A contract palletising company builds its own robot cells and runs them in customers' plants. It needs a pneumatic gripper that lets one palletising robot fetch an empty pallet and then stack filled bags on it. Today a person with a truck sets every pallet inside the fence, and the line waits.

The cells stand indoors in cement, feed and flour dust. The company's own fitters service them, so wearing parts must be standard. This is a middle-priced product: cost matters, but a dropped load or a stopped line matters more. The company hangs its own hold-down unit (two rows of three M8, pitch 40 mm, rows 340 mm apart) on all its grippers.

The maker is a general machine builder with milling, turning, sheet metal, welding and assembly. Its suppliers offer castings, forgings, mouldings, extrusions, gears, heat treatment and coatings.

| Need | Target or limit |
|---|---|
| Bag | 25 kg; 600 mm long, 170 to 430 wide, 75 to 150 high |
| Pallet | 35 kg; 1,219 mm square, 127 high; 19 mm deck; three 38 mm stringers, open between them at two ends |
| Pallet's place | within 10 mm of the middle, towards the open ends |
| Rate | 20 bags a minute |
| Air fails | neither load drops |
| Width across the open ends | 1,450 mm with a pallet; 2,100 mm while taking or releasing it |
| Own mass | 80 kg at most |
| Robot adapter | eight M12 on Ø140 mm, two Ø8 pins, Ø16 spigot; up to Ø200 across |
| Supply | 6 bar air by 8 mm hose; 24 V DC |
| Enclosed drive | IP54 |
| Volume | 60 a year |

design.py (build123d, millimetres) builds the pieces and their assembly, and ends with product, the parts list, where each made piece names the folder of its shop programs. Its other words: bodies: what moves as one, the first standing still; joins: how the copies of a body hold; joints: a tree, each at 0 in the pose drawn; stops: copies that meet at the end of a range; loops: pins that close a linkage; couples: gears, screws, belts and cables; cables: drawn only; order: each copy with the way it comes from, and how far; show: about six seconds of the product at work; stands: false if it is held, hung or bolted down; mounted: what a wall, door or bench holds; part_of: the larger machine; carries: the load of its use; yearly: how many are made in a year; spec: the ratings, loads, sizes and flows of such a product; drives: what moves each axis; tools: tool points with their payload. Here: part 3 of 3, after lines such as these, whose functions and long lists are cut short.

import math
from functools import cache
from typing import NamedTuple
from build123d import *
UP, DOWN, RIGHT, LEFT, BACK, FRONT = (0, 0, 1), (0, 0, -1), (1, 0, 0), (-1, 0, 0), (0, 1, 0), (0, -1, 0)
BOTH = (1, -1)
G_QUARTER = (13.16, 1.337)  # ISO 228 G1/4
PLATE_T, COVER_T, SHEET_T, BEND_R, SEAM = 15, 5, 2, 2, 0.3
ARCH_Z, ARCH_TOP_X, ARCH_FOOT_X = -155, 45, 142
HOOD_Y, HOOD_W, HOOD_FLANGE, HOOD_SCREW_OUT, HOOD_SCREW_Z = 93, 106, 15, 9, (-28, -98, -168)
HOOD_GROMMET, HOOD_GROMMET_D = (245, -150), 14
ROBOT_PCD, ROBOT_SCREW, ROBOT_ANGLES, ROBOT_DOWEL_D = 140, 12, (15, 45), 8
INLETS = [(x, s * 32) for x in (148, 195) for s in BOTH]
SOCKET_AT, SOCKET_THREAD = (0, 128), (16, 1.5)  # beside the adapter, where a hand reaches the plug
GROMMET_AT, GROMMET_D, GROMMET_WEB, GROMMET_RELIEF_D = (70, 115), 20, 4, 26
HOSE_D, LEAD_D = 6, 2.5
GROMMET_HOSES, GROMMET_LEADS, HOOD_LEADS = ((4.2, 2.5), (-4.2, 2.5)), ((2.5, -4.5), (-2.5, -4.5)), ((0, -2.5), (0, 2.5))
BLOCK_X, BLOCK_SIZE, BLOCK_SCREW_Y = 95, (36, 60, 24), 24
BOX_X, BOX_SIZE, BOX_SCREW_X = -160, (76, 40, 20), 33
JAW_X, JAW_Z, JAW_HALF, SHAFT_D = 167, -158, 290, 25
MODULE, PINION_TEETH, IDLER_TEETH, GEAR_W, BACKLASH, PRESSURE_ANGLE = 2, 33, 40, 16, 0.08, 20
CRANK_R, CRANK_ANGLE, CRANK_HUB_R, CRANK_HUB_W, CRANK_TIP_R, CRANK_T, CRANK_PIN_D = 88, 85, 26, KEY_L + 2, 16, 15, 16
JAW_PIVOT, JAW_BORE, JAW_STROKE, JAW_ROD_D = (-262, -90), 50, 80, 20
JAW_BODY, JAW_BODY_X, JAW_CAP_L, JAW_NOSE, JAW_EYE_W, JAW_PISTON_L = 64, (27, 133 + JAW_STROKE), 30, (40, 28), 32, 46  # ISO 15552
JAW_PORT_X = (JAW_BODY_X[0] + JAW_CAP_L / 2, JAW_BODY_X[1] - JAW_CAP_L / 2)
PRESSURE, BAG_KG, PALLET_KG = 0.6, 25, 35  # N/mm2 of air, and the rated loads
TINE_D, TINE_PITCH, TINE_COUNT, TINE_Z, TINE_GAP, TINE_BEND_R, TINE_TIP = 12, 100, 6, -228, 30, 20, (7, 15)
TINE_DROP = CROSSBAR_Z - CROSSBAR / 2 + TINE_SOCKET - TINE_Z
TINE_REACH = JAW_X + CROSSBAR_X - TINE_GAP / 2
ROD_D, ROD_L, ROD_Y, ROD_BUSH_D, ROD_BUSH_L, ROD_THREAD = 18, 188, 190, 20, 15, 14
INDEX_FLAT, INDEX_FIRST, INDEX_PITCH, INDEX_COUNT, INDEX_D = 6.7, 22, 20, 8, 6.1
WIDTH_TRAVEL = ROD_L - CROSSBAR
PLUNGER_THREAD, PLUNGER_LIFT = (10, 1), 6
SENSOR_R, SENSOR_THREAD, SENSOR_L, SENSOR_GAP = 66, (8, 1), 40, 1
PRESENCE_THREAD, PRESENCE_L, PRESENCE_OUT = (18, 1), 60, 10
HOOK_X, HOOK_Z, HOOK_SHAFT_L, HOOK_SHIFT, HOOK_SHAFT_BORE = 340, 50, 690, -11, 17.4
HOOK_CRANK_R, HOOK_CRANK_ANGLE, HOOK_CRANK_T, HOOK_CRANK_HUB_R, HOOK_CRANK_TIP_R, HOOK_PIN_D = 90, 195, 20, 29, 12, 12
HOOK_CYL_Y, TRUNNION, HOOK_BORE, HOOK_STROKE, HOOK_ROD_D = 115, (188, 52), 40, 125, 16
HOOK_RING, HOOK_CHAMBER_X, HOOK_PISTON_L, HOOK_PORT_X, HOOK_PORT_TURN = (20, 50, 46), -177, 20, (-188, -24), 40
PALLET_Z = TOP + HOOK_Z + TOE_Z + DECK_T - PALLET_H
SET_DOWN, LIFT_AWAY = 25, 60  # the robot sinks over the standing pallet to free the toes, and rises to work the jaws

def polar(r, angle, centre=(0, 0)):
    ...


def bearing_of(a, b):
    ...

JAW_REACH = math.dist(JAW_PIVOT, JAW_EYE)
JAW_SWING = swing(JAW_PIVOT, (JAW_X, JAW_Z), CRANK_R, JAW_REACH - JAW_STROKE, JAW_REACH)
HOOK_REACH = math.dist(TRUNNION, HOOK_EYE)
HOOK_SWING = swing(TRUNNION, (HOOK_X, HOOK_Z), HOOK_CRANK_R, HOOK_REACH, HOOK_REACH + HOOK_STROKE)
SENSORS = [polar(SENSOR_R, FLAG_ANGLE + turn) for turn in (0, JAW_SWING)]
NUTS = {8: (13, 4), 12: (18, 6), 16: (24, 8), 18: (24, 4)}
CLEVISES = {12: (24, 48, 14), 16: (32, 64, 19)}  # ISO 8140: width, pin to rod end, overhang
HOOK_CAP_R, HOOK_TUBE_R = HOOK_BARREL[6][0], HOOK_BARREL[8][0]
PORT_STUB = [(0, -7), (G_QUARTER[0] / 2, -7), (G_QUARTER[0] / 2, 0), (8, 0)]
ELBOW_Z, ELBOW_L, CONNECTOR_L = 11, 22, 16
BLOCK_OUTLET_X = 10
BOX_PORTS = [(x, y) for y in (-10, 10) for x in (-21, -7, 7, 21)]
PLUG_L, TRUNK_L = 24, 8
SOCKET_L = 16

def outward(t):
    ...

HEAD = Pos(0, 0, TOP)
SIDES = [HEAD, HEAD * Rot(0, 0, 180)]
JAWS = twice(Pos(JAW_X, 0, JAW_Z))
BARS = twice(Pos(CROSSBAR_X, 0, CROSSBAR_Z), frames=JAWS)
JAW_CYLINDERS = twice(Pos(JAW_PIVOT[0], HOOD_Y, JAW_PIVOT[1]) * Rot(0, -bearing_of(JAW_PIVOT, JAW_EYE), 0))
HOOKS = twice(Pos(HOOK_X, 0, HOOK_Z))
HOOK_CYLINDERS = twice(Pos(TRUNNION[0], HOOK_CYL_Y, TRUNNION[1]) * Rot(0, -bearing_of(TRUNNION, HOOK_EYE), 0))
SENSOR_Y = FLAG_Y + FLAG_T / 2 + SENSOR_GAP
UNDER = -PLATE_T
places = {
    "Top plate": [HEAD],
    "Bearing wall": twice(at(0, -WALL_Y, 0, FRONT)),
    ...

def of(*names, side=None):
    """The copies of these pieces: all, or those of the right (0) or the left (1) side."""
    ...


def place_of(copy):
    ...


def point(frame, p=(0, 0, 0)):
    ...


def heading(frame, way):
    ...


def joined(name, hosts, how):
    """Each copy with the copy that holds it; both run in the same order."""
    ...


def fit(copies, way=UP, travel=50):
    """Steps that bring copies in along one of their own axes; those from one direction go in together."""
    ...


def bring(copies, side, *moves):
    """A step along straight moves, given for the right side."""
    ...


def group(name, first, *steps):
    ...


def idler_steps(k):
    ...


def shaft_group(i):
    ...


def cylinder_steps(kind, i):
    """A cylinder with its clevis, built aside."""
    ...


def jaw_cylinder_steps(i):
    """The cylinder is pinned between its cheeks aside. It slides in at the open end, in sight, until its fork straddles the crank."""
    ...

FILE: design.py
def jaw_steps(i):
    """The locking assemblies' screws face the housing, and are tightened with a flat torque wrench before the flag goes on."""
    hand, steps = HANDS[i], []
    for lock, lever, t in zip(of("Lever locking assembly", side=i), of("Jaw lever", side=i), BOTH):
        steps += [bring([lock], i, (0, t * 70, 0)), bring([lever], i, (0, t * 50, 0))]
    return [
        *steps, *fit(of("Lever cap", side=i)), *fit(of("Cap screw", side=i)),
        group(
            f"{hand} crossbar", of("Crossbar", side=i),
            *fit(of("Guide bush", side=i)), *fit(of("Tine", side=i), DOWN), *fit(of("Tine pin", side=i)), *fit(of("Tine screw", side=i)),
        ),
        bring([f"@{hand} crossbar"], i, (-12, 0, 0), (0, 0, -150)), *fit(of("Crossbar screw", side=i)),
        *fit(of("Guide rod", "Index rod", side=i), UP, 60), *fit(of("Tie bar", side=i)), *fit(of("Tie bar screw", side=i)),
        bring(of("Side plate", side=i), i, (-20, 0, 0), (0, 0, 10), (0, -650, 0)), *fit(of("Side plate screw", side=i), UP, 25),
        *fit(of("Index plunger", "Plunger pin", side=i), UP, 25),
    ]


def hook_steps(i):
    """Crank, collars and brackets are threaded onto the shaft aside; all are set on the dowels as one, and screwed down at once."""
    hand, steps = HANDS[i], []
    for t, collar, bracket, bush, *pins in zip(BOTH, *[of(name, side=i) for name in ("Shaft collar", "Shaft bracket", "Hook bush", "Bracket dowel", "Bracket diamond pin")]):
        steps += [bring([collar], i, (0, t * 230, 0)), group(bracket, [bracket], *fit([bush], DOWN), *fit(pins)), bring([f"@{bracket}"], i, (0, t * 230, 0))]
    return [
        group(f"{hand} yoke", of("Trunnion yoke", side=i), *fit(of("Trunnion bush", side=i), UP, 20)),
        bring([f"@{hand} yoke"], i, (0, 0, 80)), *fit(of("Yoke screw", side=i), UP, 80),
        group(f"{hand} hook crank", of("Hook crank", side=i), *fit(of("Hook crank bush", side=i)), *fit(of("Crank locking assembly", side=i), DOWN)),
        group(f"{hand} hook shaft", of("Hook shaft", side=i), bring([f"@{hand} hook crank"], i, (0, 270, 0)), *steps),
        bring([f"@{hand} hook shaft"], i, (0, 0, 150)),
        *fit(of("Bracket washer", side=i)), *fit(of("Bracket screw", "Small bracket screw", side=i)), *fit(of("Collar screw", side=i)),
    ]


HANDS = ("right", "left")
ALUMINIUM, SHEET, STRONG, STAINLESS = "aluminium 6061-T6", "aluminium 5052-H32", "aluminium 7075-T6", "stainless steel 304"
GREY, LIGHT, DARK = "#a9a9ad paint", "#a9a9ad anodised aluminium", "#58595c anodised aluminium"
MADE = {
    "Top plate": (ALUMINIUM, LIGHT), "Bearing wall": (ALUMINIUM, LIGHT), "Corner bar": (ALUMINIUM, LIGHT), "Cylinder cheek": (ALUMINIUM, LIGHT),
    "Front cover": (SHEET, GREY), "Rear cover": (SHEET, GREY), "End cover": (SHEET, GREY), "Bottom cover": (SHEET, GREY),
    "Hood wrap": (SHEET, GREY), "Hood outer side": (SHEET, GREY), "Hood inner side": (SHEET, GREY),
    "Jaw shaft": ("steel C45", "#58595c phosphated steel"), "Jaw crank": ("steel C45", "zinc steel"),
    "Pinion": ("case-hardening steel 16MnCr5", "steel"), "Idler": ("case-hardening steel 16MnCr5", "steel"), "Idler pin": ("alloy steel 42CrMo4", "steel"),
    "Jaw lever": (STRONG, DARK), "Lever cap": (SHEET, DARK), "Crossbar": (ALUMINIUM, LIGHT), "Tine": (STAINLESS, "#77787c stainless steel"),
    "Side plate": (STAINLESS, "#9c9da1 stainless steel"), "Tie bar": (SHEET, DARK),
    "Index rod": ("stainless steel 303", "stainless steel"),
    "Switch flag": ("mild steel S235", "zinc steel"), "Flag cap": ("mild steel S235", "zinc steel"), "Sensor bracket": (STAINLESS, "stainless steel"),
    "Shaft bracket": (ALUMINIUM, LIGHT), "Trunnion yoke": (ALUMINIUM, LIGHT), "Hook crank": (STRONG, LIGHT), "Hook arm": (STRONG, DARK),
    "Hook shaft": ("alloy steel 42CrMo4", "#58595c phosphated steel"), "Shaft collar": ("free-cutting steel 11SMnPb30", "#58595c phosphated steel"),
    "Arm spacer": (ALUMINIUM, LIGHT),
}
STANDARD = {
    "ISO7380 M4x8": ["Bottom cover screw", "Hood screw"], "ISO7380 M4x10": ["Cap screw"], "ISO7380 M4x12": ["Face cover screw", "End cover screw"],
    "ISO7380 M8x16": ["Side plate screw", "Tie bar screw"], "ISO4762 M4x25": ["Flag screw", "Distributor screw"], "ISO4762 M4x30": ["Check valve screw"],
    "ISO4762 M5x30": ["Sensor bracket screw"], "ISO4762 M6x12": ["Tine screw"], "ISO4762 M6x20": ["Wall screw", "Cheek screw", "Yoke screw"],
    "ISO4762 M6x35": ["Small bracket screw"], "ISO4762 M6x40": ["Crossbar screw"], "ISO4762 M8x35": ["Bracket screw"], "ISO4762 M8x45": ["Idler screw"],
    "ISO4026 M5x6": ["Collar screw"], "ISO4026 M6x8": ["Crank set screw", "Pinion set screw"],
    # Thin nuts of fine pitch are ISO 8675, with the sizes of ISO 4035
    "ISO4035 M8x1": ["Jaw sensor nut"], "ISO4035 M12x1.25": ["Hook clevis nut"], "ISO4035 M16x1.5": ["Jaw clevis nut"],
    "ISO2338 6x24": ["Wall dowel"], "ISO2338 8x32": ["Bracket dowel"], "DIN6799 9": ["Pivot clip", "Hook clevis clip"], "DIN6799 12": ["Jaw clevis clip"],
    "BEARING 6005": ["Bearing inner ring", "Bearing outer ring"],
}


def thread(male, size, start, end):
    return {"male": male, "d": size[0], "pitch": size[1], "from": list(start), "to": list(end)}


def bought(name, material, finish, grams=None, *threads):
    return {"bought": name, "material": material, "finish": finish, **({"grams": grams} if grams else {}), **({"threads": list(threads)} if threads else {})}


def rod_thread(d, pitch, reach):
    neck = reach - CLEVISES[d][1] - NUTS[d][1] - 2
    return thread(True, (d, pitch), (neck, 0, 0), (neck + 2 * d, 0, 0))


def clevis_thread(d, pitch):
    return thread(False, (d, pitch), (-CLEVISES[d][1], 0, 0), (-CLEVISES[d][0], 0, 0))


PORT_THREAD = thread(True, G_QUARTER, (0, 0, 0), (0, 0, PORT_STUB[0][1]))
JAW_CYLINDER = "pneumatic cylinder ISO 15552, bore 50, stroke 80, 6 bar, cushioned, with rear eye and rod extended by 32"
HOOK_CYLINDER = "round pneumatic cylinder, bore 40, stroke 125, 6 bar, cushioned, magnetic piston, with trunnion ring"
LOCK = "keyless locking assembly (clamping sleeve) 25 x 34 x 45, 440 N m at 17 N m on its six M6"
PLUNGER = "spring index plunger M10x1, pin 6, lift 6, with rest position"  # it stays lifted, so that both hands slide the plate
UNITS = {
    "Jaw cylinder": bought(JAW_CYLINDER, "aluminium", "aluminium", 1280, *[thread(False, G_QUARTER, (x, 0, JAW_BODY / 2), (x, 0, JAW_BODY / 2 - 12)) for x in JAW_PORT_X]),
    "Jaw piston rod": bought(JAW_CYLINDER, "steel", "chrome", 620, rod_thread(16, 1.5, JAW_REACH)),
    "Hook cylinder": bought(HOOK_CYLINDER, "aluminium", "#c4c4c8 aluminium", 750, *[thread(False, (8, 1.25), (0, s * HOOK_RING[1] / 2, 0), (0, s * (HOOK_RING[1] / 2 - 14), 0)) for s in BOTH], *[thread(False, G_QUARTER, (x, *polar(HOOK_CAP_R, HOOK_PORT_TURN)), (x, *polar(HOOK_CAP_R - 10, HOOK_PORT_TURN))) for x in HOOK_PORT_X]),
    "Hook piston rod": bought(HOOK_CYLINDER, "steel", "chrome", 380, rod_thread(12, 1.25, HOOK_REACH)),
    "Jaw clevis": bought("rod clevis ISO 8140 M16x1.5", "steel", "zinc steel", None, clevis_thread(16, 1.5)),
    "Hook clevis": bought("rod clevis ISO 8140 M12x1.25", "steel", "zinc steel", None, clevis_thread(12, 1.25)),
    "Jaw clevis pin": bought("grooved clevis pin 16 x 36, hardened", "steel", "zinc steel"),
    "Hook clevis pin": bought("grooved clevis pin 12 x 28, hardened", "steel", "zinc steel"),
    "Pivot pin": bought("headed hinge pin 12, clip groove at 88.4, hardened, by length from the catalogue", "steel", "steel"),
    "Pivot spacer": bought("spacer sleeve 12.2 x 18 x 17.7", "steel", "zinc steel"),
    "Guide rod": bought("ground precision shaft 18 h6 x 188, hardened, M8 in both ends", "stainless steel", "#85868a stainless steel", None, thread(False, (8, 1.25), (0, 0, 0), (0, 0, ROD_THREAD)), thread(False, (8, 1.25), (0, 0, ROD_L), (0, 0, ROD_L - ROD_THREAD))),
    "Trunnion screw": bought("shoulder screw ISO 7379 10 x 10 M8, thread lock", "steel", "zinc steel", None, thread(True, (8, 1.25), (0, 0, -10), (0, 0, -23))),
    "Crank key": bought("parallel key DIN 6885 A 8 x 7 x 40", "steel", "steel"),
    "Pinion key": bought("parallel key DIN 6885 A 8 x 7 x 40", "steel", "steel"),
    "Tine pin": bought("spring pin ISO 8752 4 x 32", "stainless steel", "stainless steel"),
    "Jaw crank bush": bought("wrapped plain bush 16 x 18 x 15", "bronze", "bronze"),
    "Hook crank bush": bought("wrapped plain bush 12 x 14 x 10", "bronze", "bronze"),
    "Trunnion bush": bought("wrapped plain bush 10 x 12 x 8", "bronze", "bronze"),
    "Idler bush": bought("flanged sintered bronze bush 20 x 24 x 16", "bronze", "bronze"),
    "Guide bush": bought("wrapped plain bush 18 x 20 x 15, PTFE lined", "bronze", "bronze"),
    "Hook bush": bought("flanged steel-backed plain bush 25 x 28 x 21.5, PTFE lined", "steel", "zinc steel"),
    "Shaft seal": bought("radial shaft seal 25 x 37 x 7", "rubber NBR", "black rubber"),
    "Hood grommet": bought("slit multi-hole cable grommet 14, for two leads", "rubber EPDM", "grey rubber"),
    "Hood plug": bought("blind grommet 14", "rubber EPDM", "grey rubber"),
    "Plate grommet": bought("slit multi-hole cable grommet 20, for two hoses and two leads", "rubber EPDM", "grey rubber"),
    "Arch tape": bought("self-adhesive EPDM foam sealing tape 12 x 3", "foam", "grey foam"),
    "Hood tape": bought("self-adhesive EPDM foam sealing tape 6 x 3", "foam", "grey foam"),
    "Bracket diamond pin": bought("shouldered diamond locating pin, head 8 x 14.5, shank 6 x 12, hardened", "steel", "steel"),
    "Lever locking assembly": bought(LOCK, "steel", "#a0a0a4 steel"),  # screws at 14 N m: holds 360 N m
    "Arm locking assembly": bought(LOCK, "steel", "#a0a0a4 steel"),  # on the tube, screws at 10 N m: holds 260 N m
    "Crank locking assembly": bought(LOCK, "steel", "#a0a0a4 steel"),  # likewise
    "Index plunger": bought(PLUNGER, "steel", "stainless steel", None, thread(True, PLUNGER_THREAD, (0, 0, 0), (0, 0, -7))),
    "Plunger pin": bought(PLUNGER, "steel", "dark grey plastic", 10),
    "Bracket washer": bought("thick hardened washer 6.4 x 13 x 2.5", "steel", "zinc steel"),
    "Bracket spacer": bought("spacer sleeve 5.3 x 10 x 10", "stainless steel", "stainless steel"),
    "Jaw sensor": bought("inductive proximity sensor M8x1, 24 V PNP, 2 mm", "stainless steel", "dark grey steel", 12, thread(True, SENSOR_THREAD, (0, 0, 0), (0, 0, SENSOR_L))),
    "Presence sensor": bought("ultrasonic sensor M18x1, 30 to 300 mm, 24 V PNP", "PBT-GF30", "dark grey plastic", 45, thread(True, PRESENCE_THREAD, (0, 0, 0), (0, 0, PRESENCE_L))),
    "Presence sensor nut": bought("sensor nut M18x1", "brass", "nickel", None, thread(False, PRESENCE_THREAD, (0, 0, 0), (0, 0, NUTS[18][1]))),
    "Reed switch": {**bought("cylinder reed switch 24 V, operating range 6, contact 4 from its tip, on a spring clip", "PA6", "#b4b4b8 plastic", 6), "flexible": True},  # only its clip bends
    "Flow control": bought("swivel one-way flow control valve G1/4, push-in 8", "brass", "#77787c steel", 50, PORT_THREAD),
    "Hose connector": bought("push-in connector G1/4, 6", "brass", "nickel", None, PORT_THREAD),
    "Jaw cylinder elbow": bought("swivel push-in elbow G1/4, 6", "brass", "nickel", 25, PORT_THREAD),
    "Hook cylinder elbow": bought("swivel push-in elbow G1/4, 6", "brass", "nickel", 25, PORT_THREAD),
    "Check valve": bought("double pilot-operated check valve with manual bleed, push-in ports, 10 bar", "aluminium", "aluminium", 140),
    "Sensor distributor": bought("M8 sensor distributor, 8 inputs, with trunk lead, 24 V 2 A, IP67", "PA6", "black plastic", 80, *[thread(False, SENSOR_THREAD, (x, y, -BOX_SIZE[2]), (x, y, 8 - BOX_SIZE[2])) for x, y in BOX_PORTS]),
    "Sensor plug": bought("M8 keyed plug, moulded on its lead", "PA6", "black plastic", 5, thread(True, SENSOR_THREAD, (0, 0, 0), (0, 0, -6))),
    "Signal socket": bought("M12 panel socket, 12 pins, 24 V, rear thread M16x1.5", "brass", "black plastic", 20, thread(True, SOCKET_THREAD, (0, 0, 0), (0, 0, PLATE_T))),
    "Pallet": {**bought("stringer pallet 1219 x 1219", "pine", "#e8bf47 paint", 22000), "prop": True},
}

JAW_PARTS = ("Jaw shaft", "Crank key", "Pinion key", "Jaw crank", "Jaw crank bush", "Crank set screw", "Pinion", "Pinion set screw", "Bearing inner ring", "Lever locking assembly", "Jaw lever", "Lever cap", "Cap screw", "Crossbar", "Crossbar screw", "Tine", "Tine screw", "Tine pin", "Guide bush", "Index plunger")
HOOK_PARTS = ("Hook shaft", "Shaft collar", "Collar screw", "Hook crank", "Hook crank bush", "Crank locking assembly", "Arm locking assembly", "Arm spacer", "Hook arm")
HOOKS_UP = {f"{hand} hooks": HOOK_SWING for hand in HANDS}
bodies, joints, loops, stops = {"frame": of("Top plate")}, [], [], []
for i, hand in enumerate(HANDS):
    across = heading(SIDES[i], FRONT)
    bodies |= {
        f"{hand} jaw": of(*JAW_PARTS, side=i) + (of("Switch flag", "Flag cap", "Flag screw") if i == 0 else []),
        f"{hand} side plate": of("Side plate", "Guide rod", "Index rod", "Tie bar", "Side plate screw", "Tie bar screw", side=i),
        f"{hand} plunger": of("Plunger pin", side=i),
        f"{hand} hooks": of(*HOOK_PARTS, side=i),
        f"{hand} jaw cylinder": of("Jaw cylinder", "Jaw cylinder elbow", side=i),
        f"{hand} hook cylinder": of("Hook cylinder", "Hook cylinder elbow", "Reed switch", "Trunnion screw", side=i),
    }
    joints += [
        {"name": f"{hand} jaw", "type": "hinge", "on": "frame", "moves": f"{hand} jaw", "at": point(JAWS[i]), "axis": across, "range": [0, JAW_SWING], "after": {**HOOKS_UP, "pallet": -LIFT_AWAY}},
        {"name": f"{hand} hooks", "type": "hinge", "on": "frame", "moves": f"{hand} hooks", "at": point(HOOKS[i]), "axis": across, "range": [0, HOOK_SWING], "after": {"pallet": SET_DOWN}},
        {"name": f"{hand} plunger", "type": "slide", "on": f"{hand} jaw", "moves": f"{hand} plunger", "at": point(places["Plunger pin"][i]), "axis": UP, "range": [0, PLUNGER_LIFT], "holds_by": of("Plunger pin", "Index plunger", side=i)},
        {"name": f"{hand} width", "type": "slide", "on": f"{hand} jaw", "moves": f"{hand} side plate", "at": point(BARS[i]), "axis": heading(SIDES[i], LEFT), "range": [0, WIDTH_TRAVEL], "after": {f"{hand} plunger": PLUNGER_LIFT}, "holds_by": of("Plunger pin", "Index rod", side=i)},
    ]
    stops += [
        {"joint": f"{hand} width", "at": 0, "between": of("Side plate", "Crossbar", side=i)},
        {"joint": f"{hand} width", "at": WIDTH_TRAVEL, "between": of("Tie bar", "Crossbar", side=i)},
    ]
    for kind, link, frame, reach, stroke in (("Jaw", "jaw", JAW_CYLINDERS[i], JAW_REACH, [-JAW_STROKE, 0]), ("Hook", "hooks", HOOK_CYLINDERS[i], HOOK_REACH, [0, HOOK_STROKE])):
        unit = f"{hand} {kind.lower()}"
        bodies[f"{unit} rod"] = of(*[f"{kind} {part}" for part in ("piston rod", "clevis", "clevis nut", "clevis pin", "clevis clip")], side=i)
        joints += [
            {"name": f"{unit} cylinder", "type": "hinge", "on": "frame", "moves": f"{unit} cylinder", "at": point(frame), "axis": across},
            {"name": f"{unit} stroke", "type": "slide", "on": f"{unit} cylinder", "moves": f"{unit} rod", "at": point(frame, (reach, 0, 0)), "axis": heading(frame, RIGHT), "range": stroke},
        ]
        loops.append({"between": [f"{unit} rod", f"{hand} {link}"], "at": point(frame, (reach, 0, 0)), "axis": across})
for k, frame in enumerate(places["Idler"], 1):
    bodies[f"idler {k}"] = [f"Idler-{k}", f"Idler bush-{k}"]
    joints.append({"name": f"idler {k}", "type": "hinge", "on": "frame", "moves": f"idler {k}", "at": point(frame), "axis": FRONT})
# The pallet is no part of the gripper. Its slide is the robot's lift as the gripper sees it: the toes carry it, or else the floor
bodies["pallet"] = of("Pallet")
joints.append({"name": "pallet", "type": "slide", "on": "frame", "moves": "pallet", "at": [0, 0, PALLET_Z], "axis": UP, "range": [-LIFT_AWAY, SET_DOWN], "comes_out": True, "holds_by": "load", "after": HOOKS_UP})

TRAIN = [("right jaw", "Pinion-1"), *[(f"idler {k}", f"Idler-{k}") for k in (1, 2, 3, 4)], ("left jaw", "Pinion-2")]
RATIOS = [-PINION_TEETH / IDLER_TEETH, -1, -1, -1, IDLER_TEETH / PINION_TEETH]


def torques(bore, rod_d, pivot, shaft, crank, start, turn):
    """N m of one cylinder over its swing: its weakest pull and its strongest push."""
    angles = [start + turn * k / 20 for k in range(21)]
    arms = [abs(crank * math.sin(math.radians(a - bearing_of(pivot, polar(crank, a, shaft))))) / 1000 for a in angles]
    return int(PRESSURE * math.pi * (bore**2 - rod_d**2) / 4 * min(arms)), int(PRESSURE * math.pi * bore**2 / 4 * max(arms))


JAW_LEAST, JAW_MOST = torques(JAW_BORE, JAW_ROD_D, JAW_PIVOT, (JAW_X, JAW_Z), CRANK_R, CRANK_ANGLE, JAW_SWING)
HOOK_LEAST, HOOK_MOST = torques(HOOK_BORE, HOOK_ROD_D, TRUNNION, (HOOK_X, HOOK_Z), HOOK_CRANK_R, HOOK_CRANK_ANGLE, HOOK_SWING)


def via(x, y, z, way=None, frame=HEAD, body="frame"):
    """A point that a hose or lead passes."""
    return [body, point(frame, (x, y, z)), way and heading(frame, way)]


def line(d, finish, *through):
    for before, here, after in zip(through, through[1:], through[2:]):
        here[2] = here[2] or heading(Pos(), Vector(after[1]) - Vector(before[1]))
    return {"d": d, "finish": finish, "through": list(through)}


def hose(*through):
    return line(HOSE_D, "#8f9094 rubber", *through)


def lead(port, *through, d=LEAD_D):
    """It ends in that plug of the distributor."""
    x, y = BOX_X + BOX_PORTS[port][0], BOX_PORTS[port][1]
    return line(d, "dark grey rubber", *through, via(x, y, PLUG_Z - 6, UP), via(x, y, PLUG_Z + 2, UP))


def supply(inlet, x, *through):
    return hose(via(*inlet, UNDER - CONNECTOR_L + 6, DOWN), via(*inlet, UNDER - CONNECTOR_L - 6, DOWN), *through, via(x, 0, INLET_Z - 6, UP), via(x, 0, INLET_Z + 6, UP))


def outlet(x, t):
    return via(x, t * (BLOCK_SIZE[1] / 2 - 4), OUTLET_Z, outward(t))


def into_elbow(kind, i, end):
    elbow = places[f"{kind} cylinder elbow"][2 * i + end]
    return [via(out, 0, ELBOW_Z, LEFT, elbow, f"{HANDS[i]} {kind.lower()} cylinder") for out in (ELBOW_L + 4, ELBOW_L - 6)]


def plate_way(i, hole, way):
    """Through the grommet in the top plate."""
    return [via(GROMMET_AT[0] + hole[0], GROMMET_AT[1] + hole[1], z, way, SIDES[i]) for z in (UNDER + 3, 2)[::way[2]]]


def hook_port(i, end):
    """The rear port's hose is tied along the barrel, and leaves it in a loop near the trunnions."""
    moving = {"frame": HOOK_CYLINDERS[i], "body": f"{HANDS[i]} hook cylinder"}
    loop = [via(-66, 18, -40, RIGHT, **moving), via(-47, 23, -21, (0, 1, 5), **moving), via(-66, 25, -2, LEFT, **moving), via(-120, 26, 1, LEFT, **moving)]
    run = [loop, [via(88, 144, 54, (5, 1.6, 1.8), SIDES[i])]][end]
    return [*plate_way(i, GROMMET_HOSES[end], UP), *run, *into_elbow("Hook", i, end)]


def reed_way(i, end):
    moving = {"frame": HOOK_CYLINDERS[i], "body": f"{HANDS[i]} hook cylinder"}
    s = BOTH[end]
    run = [[via(-90, -21, -8, RIGHT, **moving), via(-76, -22, -22, DOWN, **moving), via(-90, -19, -36, LEFT, **moving), via(62, 100, 36, (-1, 1, -4), SIDES[i])], [via(90, 78, 58, (-5, 0, -3), SIDES[i])]][end]
    switch = via(s * 6, 0, -HOOK_TUBE_R - 3.2, (s, 0, 0), places["Reed switch"][2 * i + end], moving["body"])
    return [switch, *run, *plate_way(i, GROMMET_LEADS[1 - end], DOWN)]


def sensor_way(k):
    x, z = JAW_X + SENSORS[k][0], JAW_Z + SENSORS[k][1]
    beside = HOOD_GROMMET[1] + HOOD_LEADS[k][1]
    hood = [via(HOOD_GROMMET[0], -HOOD_Y - HOOD_W / 2 + y, beside, BACK) for y in (-3, 6)]
    return [via(x, SENSOR_Y + SENSOR_L - 1, z, BACK), *hood, via(232, -75, beside + 6), via(195, -52, beside + 16), via(120, -24, beside + 28), via(-90, -20, beside + 32, LEFT)]


PLUG_Z, INLET_Z, OUTLET_Z = UNDER - BOX_SIZE[2] - PLUG_L, UNDER - BLOCK_SIZE[2], UNDER - BLOCK_SIZE[2] / 2
NEAR, FAR = BLOCK_X - BLOCK_OUTLET_X, BLOCK_X + BLOCK_OUTLET_X

# Each hose and lead has a loop or bow for its cylinder's tilt.
# Air: 6 bar from two 5/2 valves on the robot, by four flow controls on the top plate. One pair of
#   6 mm hoses feeds the hooks' check valve, one the jaws'. Each of these feeds both ends of its two
#   cylinders, and traps their air when the supply fails; its button in the top plate lets that out.
# 24 V DC, 0.2 A, fused at the robot: by the signal socket and the trunk to the distributor. Seven PNP
#   inputs take the presence sensor, jaws closed, jaws open, and down and up for each hook cylinder.
# Ties bundle the hoses and leads, and hold them on the hook cylinders; they are not drawn
cables = [
    supply(INLETS[0], FAR, via(126.5, 16, -70)),
    supply(INLETS[1], NEAR, via(116.5, -16, -78)),
    supply(INLETS[2], -NEAR, via(140, 32, -95, LEFT), via(-40, 20, -90, LEFT)),
    supply(INLETS[3], -FAR, via(140, -32, -95, LEFT), via(-55, -20, -92, LEFT)),
    hose(outlet(-FAR, 1), via(-122, 76, -34), *into_elbow("Jaw", 0, 0)),
    hose(outlet(-NEAR, 1), via(-62, 48, -27, RIGHT), via(-32, 48, -28, RIGHT), via(-10, 70, -34, BACK), *into_elbow("Jaw", 0, 1)),
    hose(outlet(-FAR, -1), via(-72, -60, -21, RIGHT), via(70, -62, -21, RIGHT), via(125, -78, -32), *into_elbow("Jaw", 1, 0)),
    hose(outlet(-NEAR, -1), via(-62, -50, -29, (5, -1, 0)), *into_elbow("Jaw", 1, 1)),
    hose(outlet(FAR, 1), via(86, 92, -40), *hook_port(0, 0)),
    hose(outlet(NEAR, 1), via(70, 90, -40), *hook_port(0, 1)),
    hose(outlet(FAR, -1), via(72, -52, -51, LEFT), via(-36, -52, -49, LEFT), via(-72, -88, -42), *hook_port(1, 0)),
    hose(outlet(NEAR, -1), via(56, -50, -42, LEFT), via(-26, -60, -42, LEFT), via(-59, -92, -39), *hook_port(1, 1)),
    lead(0, *sensor_way(0), via(-165, -16, -104)),
    lead(1, *sensor_way(1), via(-152, -14, -98)),
    lead(2, *reed_way(1, 0), via(-80, -92, -28), via(-122, -62, -38), via(-144, -30, -80)),
    lead(3, *reed_way(1, 1), via(-90, -98, -28), via(-134, -60, -44), via(-133, -28, -74)),
    lead(4, *reed_way(0, 0), via(58, 86, -28), via(20, 50, -52), via(-90, 40, -80), via(-162, 22, -92)),
    lead(5, *reed_way(0, 1), via(66, 86, -27), via(26, 44, -48), via(-90, 36, -78), via(-150, 20, -86)),
    lead(6, via(0, 0, ARCH_Z - PRESENCE_OUT + PRESENCE_L - 1, UP), via(-28, -4, -78, LEFT), via(-70, -8, -86), via(-130, 2, -92, LEFT), d=3.5),
    line(4.5, "dark grey rubber", via(*SOCKET_AT, UNDER - SOCKET_L + 1, DOWN), via(0, 102, -56, FRONT), via(-12, 58, -47), via(-50, 40, -46), via(-96, 38, -52, LEFT), via(-142, 44, -29, (-5, 0, 1.5)), via(BOX_X, BOX_SIZE[1] / 2 + TRUNK_L - 1, UNDER - BOX_SIZE[2] / 2, FRONT)),
]

product = {
    "name": "Pallet handling gripper",
    "yearly": 60,
    "part_of": "palletising robot",  # in a fenced cell: jaws, hooks and cranks have no guards
    "stands": False,
    "mounted": ["Top plate-1"],
    "pieces": {
        **{name: {"folder": name.lower().replace(" ", "_"), "material": material, "finish": finish} for name, (material, finish) in MADE.items()},
        **{name: {"bought": size, **({"finish": "zinc steel"} if "screw" in name else {})} for size, names in STANDARD.items() for name in names},
        **UNITS,
    },
    "bodies": bodies,
    "joins": [
        *joined("Hood outer side", "Hood wrap", "weld"), *joined("Hood inner side", "Hood wrap", "weld"),  # TIG, dressed flush
        *joined("Wall dowel", "Bearing wall", "press"),
        *joined("Bracket dowel", "Shaft bracket", "press"), *joined("Bracket diamond pin", "Shaft bracket", "press"),
        ["Hood grommet-1", "Hood outer side-1", "snap"], ["Hood plug-1", "Hood outer side-2", "snap"], *joined("Plate grommet", "Top plate", "snap"),
        *joined("Arch tape", "Bottom cover", "glue"), *joined("Hood tape", "End cover", "glue"),
        *joined("Bearing inner ring", "Jaw shaft", "press"),
        *joined("Shaft seal", [f"Bearing wall-{k}" for k in (2, 1, 1, 2)], "press"),
        *joined("Jaw crank bush", "Jaw crank", "press"), *joined("Hook crank bush", "Hook crank", "press"), *joined("Idler bush", "Idler", "press"),
        *joined("Guide bush", "Crossbar", "press"), *joined("Tine pin", "Crossbar", "press"), *joined("Hook bush", "Shaft bracket", "press"),
        *joined("Trunnion bush", "Trunnion yoke", "press"),
        *joined("Reed switch", "Hook cylinder", "clamp"), *joined("Switch flag", ["Jaw shaft-1"], "clamp"), *joined("Flag cap", ["Jaw shaft-1"], "clamp"),
        # A locking assembly slides on, and grips shaft and hub when its screws draw the cones together
        *joined("Lever locking assembly", "Jaw shaft", "press"), *joined("Lever locking assembly", "Jaw lever", "press"),
        *joined("Arm locking assembly", "Hook shaft", "press"), *joined("Arm locking assembly", "Hook arm", "press"),
        *joined("Crank locking assembly", "Hook shaft", "press"), *joined("Crank locking assembly", "Hook crank", "press"),
    ],
    "joints": joints,
    "stops": stops,
    "loops": loops,
    "couples": [{"follows": b[0], "drive": a[0], "ratio": ratio, "between": [b[1], a[1]]} for a, b, ratio in zip(TRAIN, TRAIN[1:], RATIOS)],
    "drives": [
        # The gears make one axis of the two jaws, so their cylinders share the load: both jaws with a bag
        # ask 59 N m at most, and get 92 to 206. Each cylinder is listed alone, at its own jaw
        *[{"joint": f"{hand} jaw", "by": of("Jaw cylinder", "Jaw piston rod", side=i), "rated": JAW_LEAST, "peak": JAW_MOST, "speed": round(JAW_SWING / 0.6)} for i, hand in enumerate(HANDS)],
        # Only their shared air lines keep the two hook shafts roughly in step
        *[{"joint": f"{hand} hooks", "by": of("Hook cylinder", "Hook piston rod", side=i), "rated": HOOK_LEAST, "peak": HOOK_MOST, "speed": round(HOOK_SWING / 1.5)} for i, hand in enumerate(HANDS)],
    ],
    "cables": cables,
    "tools": [
        {"on": "Top plate-1", "at": point(HEAD), "payload_kg": PALLET_KG},
        *[{"on": tine, "at": point(place_of(tine), (-0.7 * TINE_REACH, 0, -TINE_DROP)), "payload_kg": BAG_KG / 2} for tine in ("Tine-3", f"Tine-{TINE_COUNT + 4}")],
    ],
    "carries": [{"on": of("Hook arm"), "newtons": 10 * PALLET_KG}, {"on": of("Tine"), "newtons": 10 * BAG_KG}],
    # Every screw goes in with medium thread lock, and every flat joint of the housing with a film of
    # surface sealant; gears and pivots are greased. These are not drawn
    "order": [
        {"put": ["Bearing wall-1"]},
        *[step for k in (1, 2, 3, 4) for step in idler_steps(k)], *fit(of("Idler pin")), *fit(of("Idler screw")),
        *shaft_group(0), bring(["@right shaft"], 0, (0, 160, 0)), *shaft_group(1), bring(["@left shaft"], 0, (0, 160, 0)),
        bring(["Bearing wall-2"], 0, (0, 160, 0)), *fit(of("Wall dowel")),
        group(
            "deck", of("Top plate"),
            *fit(of("Hose connector")), *fit(of("Signal socket", "Check valve", "Sensor distributor"), DOWN),
            *fit(of("Check valve screw", "Distributor screw")), *fit(of("Sensor plug")), *fit(of("Plate grommet"), DOWN),
        ),
        bring(["@deck"], 0, (0, 0, 150)), *fit(of("Wall screw")), *fit(of("Shaft seal"), UP, 120),
        *jaw_cylinder_steps(0), *jaw_cylinder_steps(1),
        group(
            "floor", of("Bottom cover"),
            *fit(of("Arch tape")), *fit(of("Corner bar")), *fit(of("Bottom cover screw")[-4:]),
            *fit(of("Presence sensor"), DOWN, 70), *fit(of("Presence sensor nut"), UP, 70),
        ),
        bring(["@floor"], 0, (0, 0, -120)), *fit(of("Bottom cover screw")[:-4]),
        *fit(of("End cover"), UP, 100), *fit(of("End cover screw")), *fit(of("Hood tape")),
        *fit(of("Front cover", "Rear cover"), UP, 120), *fit(of("Face cover screw")),
        *[step for i, hand in enumerate(HANDS) for step in (
            group(f"{hand} hood", of("Hood wrap", side=i), *fit(of("Hood outer side", side=i)), *fit(of("Hood inner side", side=i), DOWN)),
            bring([f"@{hand} hood"], i, (100, 0, 0)),
        )],
        *fit(of("Hood screw")), *fit(of("Hood grommet", "Hood plug"), DOWN, 20),
        group("sensors", of("Sensor bracket"), *fit(of("Jaw sensor"), DOWN), *fit(of("Jaw sensor nut"))),
        *fit(of("Bracket spacer"), UP, 20), bring(["@sensors"], 0, (0, -130, 0)), *fit(of("Sensor bracket screw")),
        *jaw_steps(0), *jaw_steps(1),
        *fit(of("Switch flag"), FRONT, 30), *fit(of("Flag cap"), BACK), *fit(of("Flag screw")),
        *fit(of("Flow control")[2:]), *fit(of("Flow control")[:2]),
        *hook_steps(0), *hook_steps(1),
        *[step for i, hand in enumerate(HANDS) for step in (cylinder_steps("Hook", i), bring([f"@{hand} hook cylinder"], i, (-40, 0, 15), (0, 0, 100)))],
        *fit(of("Trunnion screw"), UP, 24), *fit(of("Hook clevis pin"), DOWN, 35), *fit(of("Hook clevis clip"), LEFT, 30),
        *fit(of("Arm locking assembly"), UP, 60), *fit(of("Arm spacer"), UP, 40),
        bring(of("Pallet"), 0, (0, 0, -100)),  # it is picked up in use, once the arms are on
        # The arms are clamped with the pistons home, their toes on one level bar and their legs against its two stops
        *[bring([arm], i, (0, t * 30, 0), (120, 0, 0)) for i in (0, 1) for arm, t in zip(of("Hook arm", side=i), BOTH)],
    ],
    "show": [
        {"move": {"pallet": SET_DOWN}, "seconds": 0.4},
        {"move": {"right hooks": HOOK_SWING, "left hooks": HOOK_SWING}, "seconds": 1.5},
        {"move": {"pallet": -LIFT_AWAY}, "seconds": 0.4},
        {"move": {"right plunger": PLUNGER_LIFT, "left plunger": PLUNGER_LIFT}, "seconds": 0.2},
        {"move": {"right width": 3 * INDEX_PITCH, "left width": 3 * INDEX_PITCH}, "seconds": 0.6},
        {"move": {"right plunger": 0, "left plunger": 0}, "seconds": 0.2},
        {"move": {"right jaw": JAW_SWING}, "seconds": 0.6},
        {"move": {"right jaw": 0}, "seconds": 0.6},
        {"move": {"pallet": SET_DOWN}, "seconds": 0.4},
        {"move": {"right hooks": 0, "left hooks": 0}, "seconds": 1.5},
        {"move": {"pallet": 0}, "seconds": 0.4},
    ],
    "spec": {
        "grams": 63000,
        "volts": 24,
        "ip": 54,
        "flows": [{"of": "air", "bar": 10 * PRESSURE, "in": point(inlet, (34, 0, 20)), "out": point(outlet, (0, 0, CONNECTOR_L - 3)), "bore": 3} for inlet, outlet in zip(places["Flow control"], places["Hose connector"])],
        "mates": [["Top plate-1", f"PCD {ROBOT_PCD}"]],
    },
}
